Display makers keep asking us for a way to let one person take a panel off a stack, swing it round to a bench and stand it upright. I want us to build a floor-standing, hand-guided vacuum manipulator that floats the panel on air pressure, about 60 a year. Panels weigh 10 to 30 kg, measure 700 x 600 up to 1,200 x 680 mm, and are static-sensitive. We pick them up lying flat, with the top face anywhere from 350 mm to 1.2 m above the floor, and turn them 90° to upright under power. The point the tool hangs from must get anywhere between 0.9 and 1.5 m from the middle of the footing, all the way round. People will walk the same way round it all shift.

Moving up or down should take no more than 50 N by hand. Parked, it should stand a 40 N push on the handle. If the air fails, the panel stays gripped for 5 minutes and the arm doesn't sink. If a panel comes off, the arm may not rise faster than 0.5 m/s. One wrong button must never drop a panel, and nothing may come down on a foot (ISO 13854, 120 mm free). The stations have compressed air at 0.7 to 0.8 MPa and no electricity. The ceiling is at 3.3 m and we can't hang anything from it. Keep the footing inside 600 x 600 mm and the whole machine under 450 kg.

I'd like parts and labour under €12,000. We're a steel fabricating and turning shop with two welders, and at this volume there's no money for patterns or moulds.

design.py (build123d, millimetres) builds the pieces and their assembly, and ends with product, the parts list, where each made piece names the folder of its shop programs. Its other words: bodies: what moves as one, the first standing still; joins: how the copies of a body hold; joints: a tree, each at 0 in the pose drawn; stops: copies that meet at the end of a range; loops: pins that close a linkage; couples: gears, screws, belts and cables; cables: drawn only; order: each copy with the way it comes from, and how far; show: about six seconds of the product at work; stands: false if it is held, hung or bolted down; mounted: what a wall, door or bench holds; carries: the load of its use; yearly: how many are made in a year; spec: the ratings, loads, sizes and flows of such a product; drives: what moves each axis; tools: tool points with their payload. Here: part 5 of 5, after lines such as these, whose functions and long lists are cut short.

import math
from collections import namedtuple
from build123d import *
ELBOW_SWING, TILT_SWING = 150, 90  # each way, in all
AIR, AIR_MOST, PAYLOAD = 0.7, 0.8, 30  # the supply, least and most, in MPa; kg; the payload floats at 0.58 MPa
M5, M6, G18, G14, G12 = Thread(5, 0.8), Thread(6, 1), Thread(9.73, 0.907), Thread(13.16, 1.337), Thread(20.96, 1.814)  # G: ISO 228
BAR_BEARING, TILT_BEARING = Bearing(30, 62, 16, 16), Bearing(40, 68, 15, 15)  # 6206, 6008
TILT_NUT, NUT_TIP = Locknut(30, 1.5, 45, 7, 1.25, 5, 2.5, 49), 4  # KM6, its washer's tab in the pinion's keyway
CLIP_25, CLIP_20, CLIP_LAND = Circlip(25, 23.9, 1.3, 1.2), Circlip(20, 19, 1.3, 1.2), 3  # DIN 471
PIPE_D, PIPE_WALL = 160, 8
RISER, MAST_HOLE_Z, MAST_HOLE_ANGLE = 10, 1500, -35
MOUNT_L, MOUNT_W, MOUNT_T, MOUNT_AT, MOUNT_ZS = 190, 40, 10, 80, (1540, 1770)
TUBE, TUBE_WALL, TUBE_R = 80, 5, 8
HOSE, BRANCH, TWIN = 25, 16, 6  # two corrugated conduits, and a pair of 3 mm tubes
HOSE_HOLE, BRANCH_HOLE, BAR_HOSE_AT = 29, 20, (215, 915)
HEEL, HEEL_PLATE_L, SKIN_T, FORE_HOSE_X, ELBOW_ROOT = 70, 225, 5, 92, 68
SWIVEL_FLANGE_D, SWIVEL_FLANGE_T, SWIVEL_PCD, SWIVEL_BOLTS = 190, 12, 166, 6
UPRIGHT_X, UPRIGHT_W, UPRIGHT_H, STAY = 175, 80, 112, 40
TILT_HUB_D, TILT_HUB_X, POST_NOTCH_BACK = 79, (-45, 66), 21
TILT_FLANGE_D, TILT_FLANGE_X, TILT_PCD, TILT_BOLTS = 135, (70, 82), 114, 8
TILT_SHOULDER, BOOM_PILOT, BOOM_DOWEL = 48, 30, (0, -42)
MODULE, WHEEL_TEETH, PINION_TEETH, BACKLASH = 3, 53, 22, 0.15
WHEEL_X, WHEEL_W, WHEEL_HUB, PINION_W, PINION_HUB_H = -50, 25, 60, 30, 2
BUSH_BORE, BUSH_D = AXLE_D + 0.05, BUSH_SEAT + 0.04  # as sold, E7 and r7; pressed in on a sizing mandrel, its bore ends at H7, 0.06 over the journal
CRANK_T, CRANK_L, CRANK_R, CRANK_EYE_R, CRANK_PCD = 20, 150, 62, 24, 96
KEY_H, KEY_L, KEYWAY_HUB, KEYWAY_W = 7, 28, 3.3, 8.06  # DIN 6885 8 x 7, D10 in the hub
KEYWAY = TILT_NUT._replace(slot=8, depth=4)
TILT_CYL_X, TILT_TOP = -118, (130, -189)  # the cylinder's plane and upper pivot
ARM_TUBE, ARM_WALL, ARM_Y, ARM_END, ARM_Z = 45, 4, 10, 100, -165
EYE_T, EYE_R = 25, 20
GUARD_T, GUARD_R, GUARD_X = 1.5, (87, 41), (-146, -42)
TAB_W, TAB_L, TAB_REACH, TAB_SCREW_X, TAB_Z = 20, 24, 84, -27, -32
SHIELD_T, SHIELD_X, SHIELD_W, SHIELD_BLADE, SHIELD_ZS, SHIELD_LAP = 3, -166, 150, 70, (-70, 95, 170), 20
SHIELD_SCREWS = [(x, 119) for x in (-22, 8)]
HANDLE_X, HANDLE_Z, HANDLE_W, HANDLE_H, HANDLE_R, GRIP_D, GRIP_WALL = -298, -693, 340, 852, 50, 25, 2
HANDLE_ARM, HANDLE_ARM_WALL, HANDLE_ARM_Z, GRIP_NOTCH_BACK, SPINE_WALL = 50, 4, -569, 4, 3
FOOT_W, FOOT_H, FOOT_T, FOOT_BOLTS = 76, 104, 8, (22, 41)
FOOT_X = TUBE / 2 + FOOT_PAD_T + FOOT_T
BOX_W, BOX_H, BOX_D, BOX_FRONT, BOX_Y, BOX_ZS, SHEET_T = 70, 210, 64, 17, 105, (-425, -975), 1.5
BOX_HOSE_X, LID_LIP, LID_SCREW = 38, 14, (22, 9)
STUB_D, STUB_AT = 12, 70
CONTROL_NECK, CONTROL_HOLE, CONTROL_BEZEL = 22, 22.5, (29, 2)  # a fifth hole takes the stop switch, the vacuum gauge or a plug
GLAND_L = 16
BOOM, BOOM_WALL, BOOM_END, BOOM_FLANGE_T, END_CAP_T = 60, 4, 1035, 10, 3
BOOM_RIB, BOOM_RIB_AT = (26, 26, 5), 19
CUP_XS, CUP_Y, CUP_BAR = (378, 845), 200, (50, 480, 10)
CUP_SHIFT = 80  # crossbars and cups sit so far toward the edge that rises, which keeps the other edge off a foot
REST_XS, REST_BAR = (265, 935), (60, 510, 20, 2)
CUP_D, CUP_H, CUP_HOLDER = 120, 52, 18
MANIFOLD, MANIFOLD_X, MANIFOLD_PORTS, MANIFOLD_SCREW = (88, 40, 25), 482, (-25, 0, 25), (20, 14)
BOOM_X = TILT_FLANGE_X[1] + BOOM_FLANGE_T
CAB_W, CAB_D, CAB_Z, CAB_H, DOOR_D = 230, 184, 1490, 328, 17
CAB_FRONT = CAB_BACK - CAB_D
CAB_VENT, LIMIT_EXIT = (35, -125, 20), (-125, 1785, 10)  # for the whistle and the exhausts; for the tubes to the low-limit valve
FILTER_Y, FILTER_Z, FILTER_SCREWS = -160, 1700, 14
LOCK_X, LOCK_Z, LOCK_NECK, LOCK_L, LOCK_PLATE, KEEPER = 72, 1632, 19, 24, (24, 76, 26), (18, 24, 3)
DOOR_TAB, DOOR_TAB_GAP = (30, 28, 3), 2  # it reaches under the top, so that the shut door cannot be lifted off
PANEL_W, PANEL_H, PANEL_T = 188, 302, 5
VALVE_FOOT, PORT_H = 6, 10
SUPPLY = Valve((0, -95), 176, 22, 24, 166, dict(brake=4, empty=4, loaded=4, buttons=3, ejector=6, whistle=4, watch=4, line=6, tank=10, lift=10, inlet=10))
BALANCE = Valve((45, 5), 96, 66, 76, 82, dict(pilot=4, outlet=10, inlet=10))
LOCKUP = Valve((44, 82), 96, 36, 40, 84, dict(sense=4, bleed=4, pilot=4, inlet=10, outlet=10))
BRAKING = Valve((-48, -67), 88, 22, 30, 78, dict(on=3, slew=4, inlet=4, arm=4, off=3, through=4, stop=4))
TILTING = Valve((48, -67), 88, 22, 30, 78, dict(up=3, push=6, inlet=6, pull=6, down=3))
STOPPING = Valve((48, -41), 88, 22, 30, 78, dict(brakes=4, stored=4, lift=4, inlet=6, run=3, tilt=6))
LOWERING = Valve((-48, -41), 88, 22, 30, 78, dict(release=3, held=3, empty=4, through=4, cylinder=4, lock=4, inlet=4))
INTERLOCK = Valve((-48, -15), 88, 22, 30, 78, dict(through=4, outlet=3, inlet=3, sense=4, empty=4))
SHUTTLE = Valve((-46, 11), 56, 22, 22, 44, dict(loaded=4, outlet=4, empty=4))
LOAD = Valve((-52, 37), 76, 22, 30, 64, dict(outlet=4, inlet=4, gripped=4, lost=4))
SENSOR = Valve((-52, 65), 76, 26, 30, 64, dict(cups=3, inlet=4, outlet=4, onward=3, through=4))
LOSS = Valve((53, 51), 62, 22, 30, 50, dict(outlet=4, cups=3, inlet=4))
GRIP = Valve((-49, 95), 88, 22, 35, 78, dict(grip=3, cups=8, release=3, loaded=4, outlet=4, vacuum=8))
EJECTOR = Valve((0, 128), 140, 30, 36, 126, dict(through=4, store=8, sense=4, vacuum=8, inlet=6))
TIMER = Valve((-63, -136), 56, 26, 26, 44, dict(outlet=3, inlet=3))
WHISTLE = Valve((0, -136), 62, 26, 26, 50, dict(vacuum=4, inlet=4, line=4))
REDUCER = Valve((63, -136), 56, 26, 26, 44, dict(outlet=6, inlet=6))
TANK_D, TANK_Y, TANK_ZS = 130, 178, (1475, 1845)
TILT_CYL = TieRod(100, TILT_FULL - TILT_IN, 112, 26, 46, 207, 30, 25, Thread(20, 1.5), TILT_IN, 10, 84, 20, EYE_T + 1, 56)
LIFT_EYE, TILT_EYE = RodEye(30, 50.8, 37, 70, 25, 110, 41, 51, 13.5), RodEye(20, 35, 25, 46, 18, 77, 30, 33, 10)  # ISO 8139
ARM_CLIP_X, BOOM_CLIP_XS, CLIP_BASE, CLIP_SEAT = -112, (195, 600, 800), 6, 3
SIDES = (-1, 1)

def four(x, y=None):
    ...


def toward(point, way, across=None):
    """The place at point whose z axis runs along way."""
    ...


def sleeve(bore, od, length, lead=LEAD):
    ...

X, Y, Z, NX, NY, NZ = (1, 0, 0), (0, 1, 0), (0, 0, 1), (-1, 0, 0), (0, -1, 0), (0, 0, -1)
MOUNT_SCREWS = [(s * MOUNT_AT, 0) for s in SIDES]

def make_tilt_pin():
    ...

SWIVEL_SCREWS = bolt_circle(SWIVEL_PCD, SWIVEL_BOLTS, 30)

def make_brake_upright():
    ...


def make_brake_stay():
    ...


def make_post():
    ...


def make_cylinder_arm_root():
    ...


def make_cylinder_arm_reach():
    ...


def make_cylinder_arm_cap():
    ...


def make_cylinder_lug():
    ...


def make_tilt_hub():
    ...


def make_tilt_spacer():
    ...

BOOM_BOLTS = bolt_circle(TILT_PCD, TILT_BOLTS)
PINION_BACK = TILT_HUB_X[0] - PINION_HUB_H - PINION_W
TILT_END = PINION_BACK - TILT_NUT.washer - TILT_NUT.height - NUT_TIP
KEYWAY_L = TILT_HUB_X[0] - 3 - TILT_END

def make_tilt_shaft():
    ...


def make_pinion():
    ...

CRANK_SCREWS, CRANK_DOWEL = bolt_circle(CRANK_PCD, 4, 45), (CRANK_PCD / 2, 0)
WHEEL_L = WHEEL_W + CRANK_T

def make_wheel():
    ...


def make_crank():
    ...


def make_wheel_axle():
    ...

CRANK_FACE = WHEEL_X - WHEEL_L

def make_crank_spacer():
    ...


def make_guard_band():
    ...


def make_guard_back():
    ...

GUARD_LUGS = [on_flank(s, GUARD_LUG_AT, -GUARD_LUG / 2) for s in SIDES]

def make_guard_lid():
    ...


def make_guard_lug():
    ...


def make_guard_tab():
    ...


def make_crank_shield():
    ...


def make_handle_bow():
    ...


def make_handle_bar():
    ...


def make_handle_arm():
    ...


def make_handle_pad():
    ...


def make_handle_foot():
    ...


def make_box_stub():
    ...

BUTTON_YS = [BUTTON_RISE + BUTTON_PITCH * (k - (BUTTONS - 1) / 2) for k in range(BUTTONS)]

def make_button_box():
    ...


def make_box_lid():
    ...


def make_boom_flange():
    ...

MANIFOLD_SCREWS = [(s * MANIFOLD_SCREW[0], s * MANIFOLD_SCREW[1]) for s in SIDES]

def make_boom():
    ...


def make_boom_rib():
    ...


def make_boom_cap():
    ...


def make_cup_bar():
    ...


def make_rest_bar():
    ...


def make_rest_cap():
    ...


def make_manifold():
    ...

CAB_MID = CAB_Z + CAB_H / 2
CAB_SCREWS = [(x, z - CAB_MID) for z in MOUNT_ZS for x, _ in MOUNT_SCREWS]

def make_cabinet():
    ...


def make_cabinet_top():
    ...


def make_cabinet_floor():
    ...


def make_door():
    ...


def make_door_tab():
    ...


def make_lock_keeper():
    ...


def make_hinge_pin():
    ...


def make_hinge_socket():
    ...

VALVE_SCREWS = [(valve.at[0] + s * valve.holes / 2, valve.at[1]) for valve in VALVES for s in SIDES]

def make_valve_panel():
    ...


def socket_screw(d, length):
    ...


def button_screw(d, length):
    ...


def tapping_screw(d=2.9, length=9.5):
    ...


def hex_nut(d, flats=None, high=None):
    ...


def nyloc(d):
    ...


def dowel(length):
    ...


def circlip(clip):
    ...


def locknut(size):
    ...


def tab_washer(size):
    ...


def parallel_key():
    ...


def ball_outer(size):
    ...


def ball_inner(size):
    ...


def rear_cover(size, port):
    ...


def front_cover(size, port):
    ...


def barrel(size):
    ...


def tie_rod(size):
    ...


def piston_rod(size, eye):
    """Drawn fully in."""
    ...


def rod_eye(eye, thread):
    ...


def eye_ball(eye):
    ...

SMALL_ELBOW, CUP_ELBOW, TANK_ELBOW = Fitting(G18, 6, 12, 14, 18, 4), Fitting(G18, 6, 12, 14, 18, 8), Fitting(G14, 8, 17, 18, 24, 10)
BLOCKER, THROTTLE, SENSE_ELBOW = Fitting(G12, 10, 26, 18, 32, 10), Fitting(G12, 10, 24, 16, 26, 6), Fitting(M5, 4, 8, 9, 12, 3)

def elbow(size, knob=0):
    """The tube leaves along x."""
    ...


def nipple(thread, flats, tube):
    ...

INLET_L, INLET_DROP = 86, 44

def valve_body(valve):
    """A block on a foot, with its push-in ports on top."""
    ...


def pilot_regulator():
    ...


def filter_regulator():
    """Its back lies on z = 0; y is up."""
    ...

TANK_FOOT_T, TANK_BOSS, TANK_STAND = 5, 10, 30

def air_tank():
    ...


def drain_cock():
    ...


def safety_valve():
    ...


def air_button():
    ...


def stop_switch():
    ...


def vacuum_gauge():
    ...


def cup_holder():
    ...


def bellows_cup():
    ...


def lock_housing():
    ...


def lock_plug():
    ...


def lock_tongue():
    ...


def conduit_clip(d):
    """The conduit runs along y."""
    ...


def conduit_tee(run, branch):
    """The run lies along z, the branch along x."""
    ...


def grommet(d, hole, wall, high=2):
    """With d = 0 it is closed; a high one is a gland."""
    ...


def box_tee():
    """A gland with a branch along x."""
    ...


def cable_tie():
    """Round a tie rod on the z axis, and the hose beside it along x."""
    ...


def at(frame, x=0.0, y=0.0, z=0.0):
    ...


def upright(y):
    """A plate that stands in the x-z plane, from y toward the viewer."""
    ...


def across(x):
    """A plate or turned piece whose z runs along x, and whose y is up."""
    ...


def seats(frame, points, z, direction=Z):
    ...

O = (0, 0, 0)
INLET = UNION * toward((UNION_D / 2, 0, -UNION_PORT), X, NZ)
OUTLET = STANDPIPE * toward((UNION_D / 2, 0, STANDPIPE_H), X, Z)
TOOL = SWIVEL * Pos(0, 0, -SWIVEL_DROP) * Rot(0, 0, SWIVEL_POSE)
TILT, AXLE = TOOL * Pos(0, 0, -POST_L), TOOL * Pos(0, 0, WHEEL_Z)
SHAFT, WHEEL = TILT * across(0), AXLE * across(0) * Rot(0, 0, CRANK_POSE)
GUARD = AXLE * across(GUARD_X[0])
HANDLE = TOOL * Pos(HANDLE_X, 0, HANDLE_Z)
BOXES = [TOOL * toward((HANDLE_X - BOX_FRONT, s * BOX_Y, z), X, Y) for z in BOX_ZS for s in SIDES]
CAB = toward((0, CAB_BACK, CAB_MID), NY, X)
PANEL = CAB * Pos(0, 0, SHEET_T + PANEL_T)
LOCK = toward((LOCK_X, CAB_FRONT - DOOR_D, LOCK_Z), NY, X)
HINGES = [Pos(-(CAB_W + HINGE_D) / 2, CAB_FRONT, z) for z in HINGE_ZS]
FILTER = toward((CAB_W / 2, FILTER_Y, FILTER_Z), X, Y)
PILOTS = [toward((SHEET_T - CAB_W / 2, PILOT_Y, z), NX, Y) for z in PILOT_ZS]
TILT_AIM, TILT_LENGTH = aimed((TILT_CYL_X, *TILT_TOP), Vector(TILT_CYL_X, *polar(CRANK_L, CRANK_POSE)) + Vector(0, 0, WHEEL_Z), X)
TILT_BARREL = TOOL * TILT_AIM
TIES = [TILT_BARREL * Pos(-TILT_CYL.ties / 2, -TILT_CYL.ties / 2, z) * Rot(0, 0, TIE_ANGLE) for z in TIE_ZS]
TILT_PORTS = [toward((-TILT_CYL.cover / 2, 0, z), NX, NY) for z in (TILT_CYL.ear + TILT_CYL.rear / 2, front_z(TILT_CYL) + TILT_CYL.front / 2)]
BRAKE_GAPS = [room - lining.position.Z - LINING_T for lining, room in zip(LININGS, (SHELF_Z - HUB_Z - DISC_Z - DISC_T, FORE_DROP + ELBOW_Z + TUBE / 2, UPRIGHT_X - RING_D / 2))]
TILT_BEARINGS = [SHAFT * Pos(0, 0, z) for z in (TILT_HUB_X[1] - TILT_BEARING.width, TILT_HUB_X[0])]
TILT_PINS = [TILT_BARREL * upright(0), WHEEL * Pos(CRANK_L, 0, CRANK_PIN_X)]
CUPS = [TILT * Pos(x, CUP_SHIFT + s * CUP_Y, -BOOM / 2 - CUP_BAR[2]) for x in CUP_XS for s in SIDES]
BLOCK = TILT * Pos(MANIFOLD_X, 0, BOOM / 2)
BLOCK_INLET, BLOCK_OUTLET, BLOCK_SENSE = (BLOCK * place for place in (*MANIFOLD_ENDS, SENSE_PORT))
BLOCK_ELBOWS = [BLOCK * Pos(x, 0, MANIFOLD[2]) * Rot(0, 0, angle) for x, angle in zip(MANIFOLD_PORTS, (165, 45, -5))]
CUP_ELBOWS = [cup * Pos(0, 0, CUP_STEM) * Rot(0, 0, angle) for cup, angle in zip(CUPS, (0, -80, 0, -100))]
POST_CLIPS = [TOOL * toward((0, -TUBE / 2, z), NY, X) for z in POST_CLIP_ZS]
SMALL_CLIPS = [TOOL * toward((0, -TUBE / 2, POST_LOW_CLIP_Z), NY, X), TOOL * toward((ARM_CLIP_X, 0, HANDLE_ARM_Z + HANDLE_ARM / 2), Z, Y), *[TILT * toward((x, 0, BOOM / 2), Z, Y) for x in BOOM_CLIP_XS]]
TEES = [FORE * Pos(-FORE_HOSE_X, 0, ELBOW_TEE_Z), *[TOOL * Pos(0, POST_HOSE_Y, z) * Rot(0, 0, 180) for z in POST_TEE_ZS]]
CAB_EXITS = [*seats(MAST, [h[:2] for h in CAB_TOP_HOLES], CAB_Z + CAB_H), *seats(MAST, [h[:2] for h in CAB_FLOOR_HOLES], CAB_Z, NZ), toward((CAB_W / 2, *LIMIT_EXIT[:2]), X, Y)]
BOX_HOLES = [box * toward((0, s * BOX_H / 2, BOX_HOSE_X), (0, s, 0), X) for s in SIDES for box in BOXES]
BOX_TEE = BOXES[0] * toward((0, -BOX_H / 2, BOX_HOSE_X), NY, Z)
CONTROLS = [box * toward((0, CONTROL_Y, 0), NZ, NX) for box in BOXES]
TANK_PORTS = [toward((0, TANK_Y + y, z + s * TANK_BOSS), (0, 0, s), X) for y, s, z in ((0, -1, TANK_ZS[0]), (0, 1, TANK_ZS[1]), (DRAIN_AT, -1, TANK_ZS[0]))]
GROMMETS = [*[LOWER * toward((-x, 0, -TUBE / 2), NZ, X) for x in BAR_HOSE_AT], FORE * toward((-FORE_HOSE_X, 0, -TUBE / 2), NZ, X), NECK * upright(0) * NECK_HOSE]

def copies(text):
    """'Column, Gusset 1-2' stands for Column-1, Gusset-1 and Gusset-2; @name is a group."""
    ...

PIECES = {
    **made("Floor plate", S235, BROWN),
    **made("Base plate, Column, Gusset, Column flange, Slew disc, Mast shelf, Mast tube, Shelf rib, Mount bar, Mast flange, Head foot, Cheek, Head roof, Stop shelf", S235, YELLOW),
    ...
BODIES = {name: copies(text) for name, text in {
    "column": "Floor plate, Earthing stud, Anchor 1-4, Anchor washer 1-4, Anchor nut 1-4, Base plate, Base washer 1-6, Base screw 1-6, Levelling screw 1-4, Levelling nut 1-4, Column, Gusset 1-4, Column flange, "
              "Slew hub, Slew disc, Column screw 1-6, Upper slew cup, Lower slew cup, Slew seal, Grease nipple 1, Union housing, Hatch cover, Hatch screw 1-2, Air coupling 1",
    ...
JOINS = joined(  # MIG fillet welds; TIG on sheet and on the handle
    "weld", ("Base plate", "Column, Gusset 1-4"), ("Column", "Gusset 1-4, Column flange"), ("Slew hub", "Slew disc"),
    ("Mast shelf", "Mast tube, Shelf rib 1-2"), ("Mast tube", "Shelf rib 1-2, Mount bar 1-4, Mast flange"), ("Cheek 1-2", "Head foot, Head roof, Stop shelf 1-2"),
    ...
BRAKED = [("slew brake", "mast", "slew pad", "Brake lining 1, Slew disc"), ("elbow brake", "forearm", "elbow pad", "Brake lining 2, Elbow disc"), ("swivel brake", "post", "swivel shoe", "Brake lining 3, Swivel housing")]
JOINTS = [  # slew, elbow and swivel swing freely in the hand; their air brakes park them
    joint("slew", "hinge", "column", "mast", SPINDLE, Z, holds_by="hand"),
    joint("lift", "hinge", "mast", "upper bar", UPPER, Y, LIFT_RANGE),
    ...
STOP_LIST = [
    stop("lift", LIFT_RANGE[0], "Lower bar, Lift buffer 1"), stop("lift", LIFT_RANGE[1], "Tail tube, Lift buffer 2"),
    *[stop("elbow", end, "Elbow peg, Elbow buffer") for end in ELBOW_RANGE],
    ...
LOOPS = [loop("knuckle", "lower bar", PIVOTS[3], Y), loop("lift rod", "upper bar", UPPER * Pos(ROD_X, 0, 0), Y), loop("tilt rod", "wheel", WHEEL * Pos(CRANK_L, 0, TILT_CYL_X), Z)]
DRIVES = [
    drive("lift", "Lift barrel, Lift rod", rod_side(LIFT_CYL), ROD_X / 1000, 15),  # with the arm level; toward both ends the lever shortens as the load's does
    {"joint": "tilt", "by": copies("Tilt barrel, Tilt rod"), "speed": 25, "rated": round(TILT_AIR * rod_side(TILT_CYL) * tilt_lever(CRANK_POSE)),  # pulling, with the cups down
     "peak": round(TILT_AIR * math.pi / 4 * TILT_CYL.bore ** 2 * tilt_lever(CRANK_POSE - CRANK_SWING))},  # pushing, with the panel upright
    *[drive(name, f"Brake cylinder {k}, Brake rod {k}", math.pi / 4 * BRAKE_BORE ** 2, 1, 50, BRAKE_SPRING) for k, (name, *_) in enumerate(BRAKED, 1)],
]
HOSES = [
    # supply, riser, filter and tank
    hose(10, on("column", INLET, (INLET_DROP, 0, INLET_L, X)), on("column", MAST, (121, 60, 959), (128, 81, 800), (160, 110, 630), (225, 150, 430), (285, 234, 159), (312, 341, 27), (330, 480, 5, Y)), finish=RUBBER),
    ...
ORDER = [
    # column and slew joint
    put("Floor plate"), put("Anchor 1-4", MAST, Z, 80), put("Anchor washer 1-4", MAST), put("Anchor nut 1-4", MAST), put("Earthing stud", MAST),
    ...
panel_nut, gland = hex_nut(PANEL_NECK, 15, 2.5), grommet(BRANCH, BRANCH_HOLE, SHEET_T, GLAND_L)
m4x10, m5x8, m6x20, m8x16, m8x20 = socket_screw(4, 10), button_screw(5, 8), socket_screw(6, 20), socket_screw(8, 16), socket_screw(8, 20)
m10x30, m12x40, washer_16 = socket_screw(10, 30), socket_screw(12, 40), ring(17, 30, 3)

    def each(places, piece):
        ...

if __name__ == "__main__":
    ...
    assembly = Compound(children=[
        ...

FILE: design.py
        *each(seats(TOOL, SWIVEL_SCREWS, -SWIVEL_FLANGE_T, NZ), m10x30),  # Post screw
        TOOL * make_post(),  # Post-1
        TOOL * across(-UPRIGHT_X - SWIVEL_FLANGE_T) * make_brake_upright(),  # Brake upright-1
        TOOL * toward((-TUBE / 2, 0, -SWIVEL_FLANGE_T - STAY / 2), NX, Z) * make_brake_stay(),  # Brake stay-1
        TOOL * toward((-TUBE / 2, ARM_Y, ARM_Z), NX, NY) * make_cylinder_arm_root(),  # Cylinder arm root-1
        TOOL * toward((TILT_CYL_X, ARM_END, ARM_Z), NY, NX) * make_cylinder_arm_reach(),  # Cylinder arm reach-1
        TOOL * Pos(TILT_CYL_X, 0, ARM_Z) * upright(ARM_END + SKIN_T) * make_cylinder_arm_cap(),  # Cylinder arm cap-1
        TOOL * Pos(0, *TILT_TOP) * across(TILT_CYL_X - EYE_T / 2) * make_cylinder_lug(),  # Cylinder lug-1
        SHAFT * Pos(0, 0, TILT_HUB_X[0]) * make_tilt_hub(),  # Tilt hub-1
        *each(TILT_BEARINGS, ball_outer(TILT_BEARING)),  # Tilt bearing outer
        *each(TILT_BEARINGS, ball_inner(TILT_BEARING)),  # Tilt bearing inner
        SHAFT * make_tilt_shaft(),  # Tilt shaft-1
        SHAFT * Pos(0, 0, TILT_HUB_X[0] + TILT_BEARING.width) * make_tilt_spacer(),  # Tilt spacer-1
        SHAFT * toward((KEYWAY.d / 2 - KEYWAY.depth, 0, TILT_END + KEYWAY_L - KEY_L / 2), X, Z) * parallel_key(),  # Pinion key-1
        SHAFT * Pos(0, 0, PINION_BACK) * make_pinion(),  # Pinion-1
        SHAFT * toward((0, 0, PINION_BACK), NZ, X) * tab_washer(TILT_NUT),  # Tilt tab washer-1
        SHAFT * toward((0, 0, PINION_BACK - TILT_NUT.washer), NZ, X) * locknut(TILT_NUT),  # Tilt locknut-1
        AXLE * across(0) * make_wheel_axle(),  # Wheel axle-1
        WHEEL * Pos(0, 0, WHEEL_X - WHEEL_W) * make_wheel(),  # Wheel-1
        WHEEL * Pos(0, 0, CRANK_FACE) * sleeve(BUSH_BORE, BUSH_D, WHEEL_L),  # Wheel bush-1
        WHEEL * Pos(0, 0, CRANK_FACE) * make_crank(),  # Crank-1
        WHEEL * Pos(*CRANK_DOWEL, CRANK_FACE + 5) * dowel(30),  # Crank dowel-1
        *each(seats(WHEEL, CRANK_SCREWS, CRANK_FACE, NZ), socket_screw(10, 35)),  # Crank screw
        WHEEL * toward((CRANK_L, 0, CRANK_FACE), NZ, X) * make_crank_spacer(),  # Crank spacer-1
        WHEEL * Pos(CRANK_L, 0, TILT_CYL_X) * eye_ball(TILT_EYE),  # Tilt eye ball-1
        TILT_BARREL * rear_cover(TILT_CYL, TILT_PORTS[0]),  # Tilt rear cover-1
        TILT_BARREL * barrel(TILT_CYL),  # Tilt barrel-1
        TILT_BARREL * front_cover(TILT_CYL, TILT_PORTS[1]),  # Tilt front cover-1
        *each(seats(TILT_BARREL, four(TILT_CYL.ties / 2), 0), tie_rod(TILT_CYL)),  # Tilt tie rod
        TILT_BARREL * piston_rod(TILT_CYL, TILT_EYE),  # Tilt rod-1
        TILT_BARREL * Pos(0, 0, TILT_LENGTH - TILT_EYE.reach - TILT_EYE.nut) * hex_nut(TILT_CYL.thread.d, 30, TILT_EYE.nut),  # Tilt rod nut-1
        TILT_BARREL * Pos(0, 0, TILT_LENGTH) * rod_eye(TILT_EYE, TILT_CYL.thread),  # Tilt rod eye-1
        *each(TILT_PINS, make_tilt_pin()),  # Tilt pin
        *each([pin * toward((0, 0, s * (TILT_CYL.wide / 2 + 0.15)), (0, 0, s), X) for pin in TILT_PINS for s in SIDES], circlip(CLIP_20)),  # Tilt circlip
        *each([TILT_BARREL * port for port in TILT_PORTS], elbow(THROTTLE, 12)),  # Tilt throttle
        *each(TIES, cable_tie()),  # Cable tie
        GUARD * make_guard_band(),  # Guard band-1
        AXLE * across(GUARD_X[1]) * make_guard_back(),  # Guard back-1
        *each([GUARD * lug for lug in GUARD_LUGS], make_guard_lug()),  # Guard lug
        GUARD * Pos(0, 0, -GUARD_T) * make_guard_lid(),  # Guard lid-1
        *each([GUARD * lug * toward((0, 0, -GUARD_T), NZ, X) for lug in GUARD_LUGS], m5x8),  # Guard lid screw
        *each([AXLE * Pos(0, 0, TAB_Z) * Rot(turn, 0, 0) for turn in (180, 0)], make_guard_tab()),  # Guard tab
        *each([AXLE * toward((TAB_SCREW_X, s * (TUBE / 2 + GUARD_T), TAB_Z), (0, s, 0), X) for s in SIDES], m5x8),  # Guard tab screw
        AXLE * make_crank_shield(),  # Crank shield-1
        *each([AXLE * toward((x, TUBE / 2 + SHIELD_T, z), Y, X) for x, z in SHIELD_SCREWS], m5x8),  # Shield screw

        TOOL * Pos(0, 0, HANDLE_ARM_Z) * across(FOOT_T - FOOT_X) * make_handle_pad(),  # Handle pad-1
        TOOL * Pos(0, 0, HANDLE_ARM_Z) * across(-FOOT_X) * make_handle_foot(),  # Handle foot-1
        *each([TOOL * toward((-FOOT_X, y, HANDLE_ARM_Z + z), NX, Y) for y, z in four(*FOOT_BOLTS)], m8x20),  # Handle screw
        TOOL * toward((-FOOT_X, 0, HANDLE_ARM_Z), NX, Z) * make_handle_arm(),  # Handle arm-1
        HANDLE * Rot(0, 0, 90) * make_handle_bar(),  # Handle bar-1
        *each([HANDLE * toward(O, X, side) for side in (Y, NY)], make_handle_bow()),  # Handle bow
        *each([TOOL * toward((HANDLE_X, s * (BOX_Y + BOX_W / 2), z + t * STUB_AT), (0, s, 0), X) for z in BOX_ZS for s in SIDES for t in SIDES], make_box_stub()),  # Box stub
        *each(BOXES, make_button_box()),  # Button box
        *each([box * toward((0, 0, BOX_D), NZ, NX) for box in BOXES], make_box_lid()),  # Box lid
        *each([box * toward((LID_SCREW[0], s * BOX_H / 2, BOX_D - LID_SCREW[1]), (0, s, 0), X) for box in BOXES for s in SIDES], tapping_screw()),  # Lid screw
        *each([box * toward((0, y, SHEET_T), NZ, X) for box in BOXES for y in BUTTON_YS], air_button()),  # Air button
        *each([box * toward((0, y, 0), NZ, X) for box in BOXES for y in BUTTON_YS], panel_nut),  # Button nut
        CONTROLS[0] * vacuum_gauge(),  # Vacuum gauge-1
        CONTROLS[1] * stop_switch(),  # Stop switch-1
        *each([place * toward((0, 0, -SHEET_T), NZ, X) for place in CONTROLS[:2]], hex_nut(CONTROL_NECK, 26, 2.5)),  # Control nut
        *each(CONTROLS[2:], grommet(0, CONTROL_HOLE, SHEET_T, 1.5)),  # Box plug
        BOX_TEE * box_tee(),  # Box tee-1
        *each(BOX_HOLES[1:2] + BOX_HOLES[4:], gland),  # Box grommet
        *each(BOX_HOLES[2:4], grommet(0, BRANCH_HOLE, SHEET_T)),  # Blind grommet

        SHAFT * Pos(0, 0, TILT_FLANGE_X[1]) * make_boom_flange(),  # Boom flange-1
        SHAFT * Pos(*BOOM_DOWEL, TILT_FLANGE_X[0]) * dowel(20),  # Boom dowel-1
        *each(seats(SHAFT, BOOM_BOLTS, BOOM_X), socket_screw(8, 35)),  # Boom screw
        *each(seats(SHAFT, BOOM_BOLTS, TILT_FLANGE_X[0], NZ), nyloc(8)),  # Boom nut
        SHAFT * make_boom(),  # Boom-1
        *each([TILT * Rot(90 * k, 0, 0) * Pos(BOOM_X, s * BOOM_RIB_AT, BOOM / 2) * upright(BOOM_RIB[2] / 2) for k in range(4) for s in SIDES], make_boom_rib()),  # Boom rib
        SHAFT * Pos(0, 0, BOOM_END - END_CAP_T) * make_boom_cap(),  # Boom cap-1
        *each([TILT * Pos(x, CUP_SHIFT, -BOOM / 2 - CUP_BAR[2]) for x in CUP_XS], make_cup_bar()),  # Cup bar
        *each([TILT * toward((x, CUP_SHIFT, -(BOOM + REST_BAR[2]) / 2), Y, X) for x in REST_XS], make_rest_bar()),  # Rest bar
        *each([TILT * toward((x, CUP_SHIFT + s * (REST_BAR[1] / 2 - END_CAP_T), -(BOOM + REST_BAR[2]) / 2), (0, s, 0), X) for x in REST_XS for s in SIDES], make_rest_cap()),  # Rest cap
        *each(CUPS, cup_holder()),  # Cup holder
        *each([cup * Pos(0, 0, -CUP_HOLDER) for cup in CUPS], bellows_cup()),  # Bellows cup
        *each([cup * Pos(0, 0, CUP_BAR[2]) for cup in CUPS], hex_nut(16, 24, 8)),  # Cup nut
        *each(CUP_ELBOWS + BLOCK_ELBOWS, elbow(CUP_ELBOW)),  # Vacuum elbow
        BLOCK * make_manifold(),  # Manifold-1
        *each(seats(BLOCK, MANIFOLD_SCREWS, MANIFOLD[2]), socket_screw(4, 30)),  # Manifold screw
        BLOCK_INLET * nipple(G14, 16, 8),  # Manifold inlet-1
        BLOCK_OUTLET * nipple(G14, 16, 8),  # Manifold outlet-1
        BLOCK_SENSE * elbow(SENSE_ELBOW),  # Sense elbow-1

        CAB * make_cabinet(),  # Cabinet-1
        Pos(0, 0, CAB_Z + CAB_H - SHEET_T) * make_cabinet_top(),  # Cabinet top-1
        Pos(0, 0, CAB_Z) * make_cabinet_floor(),  # Cabinet floor-1
        Pos(CAB_W / 2 - SHEET_T - KEEPER[0] / 2, 0, LOCK_Z) * upright(CAB_FRONT - DOOR_D + LOCK_L - 0.5) * make_lock_keeper(),  # Lock keeper-1
        *each(HINGES, make_hinge_pin()),  # Hinge pin
        *each(HINGES, make_hinge_socket()),  # Hinge socket
        toward((0, CAB_FRONT - DOOR_D, CAB_MID), Y, NX) * make_door(),  # Door-1
        Pos(0, CAB_FRONT - DOOR_D + SHEET_T + DOOR_TAB[1] / 2, CAB_Z + CAB_H - SHEET_T - DOOR_TAB_GAP - DOOR_TAB[2]) * make_door_tab(),  # Door tab-1
        LOCK * lock_housing(),  # Lock housing-1
        LOCK * lock_plug(),  # Lock plug-1
        LOCK * toward((0, 0, -SHEET_T), NZ, X) * hex_nut(LOCK_NECK, 22, 2.5),  # Lock nut-1
        LOCK * Pos(0, 0, -LOCK_L) * lock_tongue(),  # Lock tongue-1
        LOCK * toward((0, 0, -LOCK_L - 3), NZ, X) * m5x8,  # Tongue screw-1
        PANEL * Pos(0, 0, -PANEL_T) * make_valve_panel(),  # Valve panel-1
        *each(seats(PANEL, CAB_SCREWS, 0), m8x16),  # Cabinet screw
        PANEL * Pos(*SUPPLY.at) * valve_body(SUPPLY),  # Supply block-1
        PANEL * Pos(*BALANCE.at) * valve_body(BALANCE),  # Balance regulator-1
        PANEL * Pos(*LOCKUP.at) * valve_body(LOCKUP),  # Lock-up valve-1
        PANEL * Pos(*BRAKING.at) * valve_body(BRAKING),  # Brake valve-1
        PANEL * Pos(*TILTING.at) * valve_body(TILTING),  # Tilt valve-1
        PANEL * Pos(*STOPPING.at) * valve_body(STOPPING),  # Stop valve-1
        PANEL * Pos(*LOWERING.at) * valve_body(LOWERING),  # Lowering valve-1
        PANEL * Pos(*GRIP.at) * valve_body(GRIP),  # Grip valve-1
        PANEL * Pos(*LOAD.at) * valve_body(LOAD),  # Load valve-1
        PANEL * Pos(*SHUTTLE.at) * valve_body(SHUTTLE),  # Shuttle valve-1
        PANEL * Pos(*SENSOR.at) * valve_body(SENSOR),  # Vacuum pilot valve-1
        PANEL * Pos(*LOSS.at) * valve_body(LOSS),  # Loss valve-1
        PANEL * Pos(*INTERLOCK.at) * valve_body(INTERLOCK),  # Interlock valve-1
        PANEL * Pos(*EJECTOR.at) * valve_body(EJECTOR),  # Ejector-1
        PANEL * Pos(*TIMER.at) * valve_body(TIMER),  # Delay valve-1
        PANEL * Pos(*WHISTLE.at) * valve_body(WHISTLE),  # Warning whistle-1
        PANEL * Pos(*REDUCER.at) * valve_body(REDUCER),  # Tilt regulator-1
        *each(seats(PANEL, VALVE_SCREWS, VALVE_FOOT), m4x10),  # Valve screw

        *each(PILOTS, pilot_regulator()),  # Pilot regulator
        *each([pilot * Pos(0, 0, SHEET_T) for pilot in PILOTS], panel_nut),  # Regulator nut
        FILTER * filter_regulator(),  # Filter regulator-1
        *each(seats(FILTER, [(s * FILTER_SCREWS, 0) for s in SIDES], -SHEET_T, NZ), m4x10),  # Filter screw
        Pos(0, TANK_Y, 0) * air_tank(),  # Air tank-1
        TANK_PORTS[0] * elbow(TANK_ELBOW),  # Tank elbow-1
        TANK_PORTS[1] * safety_valve(),  # Safety valve-1
        TANK_PORTS[2] * drain_cock(),  # Drain cock-1
        *each([toward((x, PIPE_D / 2 + MOUNT_T + TANK_FOOT_T, z), Y, X) for z in MOUNT_ZS for x, _ in MOUNT_SCREWS], m8x16),  # Tank screw

        *each(POST_CLIPS, conduit_clip(HOSE)),  # Large clip
        *each(SMALL_CLIPS, conduit_clip(BRANCH)),  # Small clip
        *each([clip * Pos(0, 0, CLIP_SEAT) for clip in POST_CLIPS + SMALL_CLIPS], button_screw(4, 8)),  # Clip screw
        *each(TEES, conduit_tee(HOSE, BRANCH)),  # Conduit tee
        *each(GROMMETS, grommet(HOSE, HOSE_HOLE, TUBE_WALL)),  # Grommet
        CAB_EXITS[0] * grommet(HOSE, HOSE_HOLE, SHEET_T, GLAND_L),  # Large cabinet grommet-1
        *each(CAB_EXITS[1:5], gland),  # Small cabinet grommet
        CAB_EXITS[5] * grommet(TWIN, LIMIT_EXIT[2], SHEET_T),  # Tube grommet-1
    ])

product = {
    "name": "Column-mounted pneumatic balancer with vacuum panel tool",
    "yearly": 60,
    "pieces": PIECES,
    "bodies": BODIES,
    "joins": JOINS,
    "joints": JOINTS,
    "stops": STOP_LIST,
    "loops": LOOPS,
    "couples": [{"follows": "wheel", "drive": "tilt", "ratio": -PINION_TEETH / WHEEL_TEETH, "between": copies("Wheel, Pinion")}],
    "drives": DRIVES,
    "tools": [{"on": "Boom-1", "at": at(TILT, sum(CUP_XS) / 2, CUP_SHIFT, -BOOM / 2 - CUP_BAR[2] - CUP_HOLDER - CUP_H), "payload_kg": PAYLOAD}],
    # Air only: the machine has no wire, board or motor.
    # Supply: 0.7 to 0.8 MPa, 350 l/min at full lifting speed, by a 10 mm hose to the G1/2 inlet, through the rotary union, the spindle and the standpipe to the filter regulator
    #   and the supply block. Its line side feeds the tilt and the lock-up valve's pilot, through the stop valve; behind a non-return valve the tank feeds the lift, the ejector,
    #   the whistle and the buttons, and behind a second one the brakes.
    # Stop: the switch on the handle passes the buttons' air, and sends it back to hold the stop valve over. Knocked down, with that tube cut, or with the tank under 0.55 MPa,
    #   the stop valve cuts and vents the tilt's feed, shuts the lock-up valve and puts the brakes on, with air from behind the second non-return valve; the grip stays.
    #   The filter regulator's lockable shut-off cuts tilt and lift alike, and leaves set brakes on.
    #   For service the drain cock empties the tank, and the overrides of the lowering, tilt, brake and stop valves empty the cylinders.
    # Lift: the shuttle valve gives the balance regulator the empty pressure (pilot regulator 1, 0.48 MPa), or the loaded one (pilot regulator 2, set to the panel in hand:
    #   0.58 MPa for 30 kg) while both the grip valve and the load valve are open. A 10 mm tube runs on through the lock-up valve and the hose-break valve to the cylinder's
    #   rod side. The lock-up valve limits rising and sinking to 0.33 m/s, and traps the air when the line falls to 0.65 MPa, while the tank can still carry the load.
    # Grip: the ejector keeps the reservoir empty, and rests between -85 and -75 kPa. The grip valve joins the reservoir, by an 8 mm tube, to the manifold and the four cups,
    #   which hold three times the payload upright when it is gripped in its middle.
    # Load: a 3 mm tube of its own brings the manifold's vacuum back to the gauge on the handle, the vacuum pilot valve and the loss valve. The cups have no flow valves, so
    #   one open cup keeps the manifold weaker than -10 kPa: only a panel that seals all four gives the -60 kPa at which the pilot valve sets the load valve.
    #   That stays set as the vacuum fades, until the loss valve resets it at -5 kPa; 30 kg hang on, flat, to -8 kPa. So a held panel stays balanced, the whistle warns
    #   from -70 kPa, a missed pick leaves the arm at the empty pressure, and the arm is back at it within a second of losing a panel.
    # Release takes both hands, and goes on only while both buttons are held. The lowering valve then shuts the lock-up valve and lets the cylinder creep down
    #   to the empty pressure, 50 mm/s at the tool; let go, and the panel floats again. A hanging panel of 5 kg or more keeps the cylinder above that pressure, and the interlock
    #   valve shut. Once the panel is borne, the signal passes on through the low-limit valve, which blocks it while the arm itself lies on its lower stop,
    #   and through the delay valve to the grip valve, which vents the cups and the loaded pilot together.
    # Air failure: the whistle sounds and the lift is locked. For about a minute the tank still works the release buttons; then the brakes go on, and the lowering valve's
    #   override sets the panel down. Reservoir and cups, 2.8 l, hold it for 10 minutes at a leak of 0.1 l/min.
    # Tilt: the tilt regulator gives the tilt valve 0.15 MPa, which turns the payload with 52 to 73 N m and stalls at 281 N on the lower edge of a 680 mm panel. Two 6 mm tubes
    #   run on to the throttles; the tool moves only while two buttons are held, and the valve traps the air between.
    #   A panel is gripped with its near end 140 mm or more from the post's axis, which leaves room for a hand beside the cylinder and the guard:
    #   one up to 940 mm long in its middle, one of 1340 x 760 mm toward the far cups, which then hold twice the payload upright.
    # Brakes: the brake valve, by 4 mm tubes to the three compact cylinders; the supply block's second non-return valve keeps them on with the air off.
    # Buttons: each gives air to its 3 mm pilot tube, so a cut tube gives no command. Like buttons are chained, outlet to exhaust port: grip in all four boxes,
    #   tilt up and down in the near two, brakes on and off in the far two. The release buttons of each near and far box are in series.
    #   The tilt buttons get their air from the chained buttons for brakes on, so tilting takes both hands too, and sets the brakes.
    "cables": HOSES,
    "order": ORDER,
    "show": [
        {"move": {"lift": -22}, "seconds": 1.5},
        {"move": {"lift": 20, "slew": -35, "elbow": -40}, "seconds": 2},
        {"move": {"swivel": -110}, "seconds": 1},
        {"move": {"tilt": TILT_SWING, **{name: gap for (name, *_), gap in zip(BRAKED, BRAKE_GAPS)}}, "seconds": 1.5},
        {"move": {name: 0 for name, *_ in BRAKED}, "seconds": 0.2},
        {"move": {"lift": 0, "slew": 0, "elbow": 0, "swivel": 0, "tilt": 0}, "seconds": 1.8},
    ],
    "carries": [{"on": copies("Cup holder 1-4"), "newtons": round(9.81 * PAYLOAD)}],
    "stands": False,
    "mounted": copies("Floor plate, Anchor 1-4"),
    "spec": {
        "grams": 374000,
        "flows": [{"of": "air", "bar": 10 * AIR_MOST, "in": at(INLET, INLET_DROP - 3, 0, INLET_L), "out": at(OUTLET, INLET_DROP - 3, 0, INLET_L), "bore": RISER - 2}],
    },
}
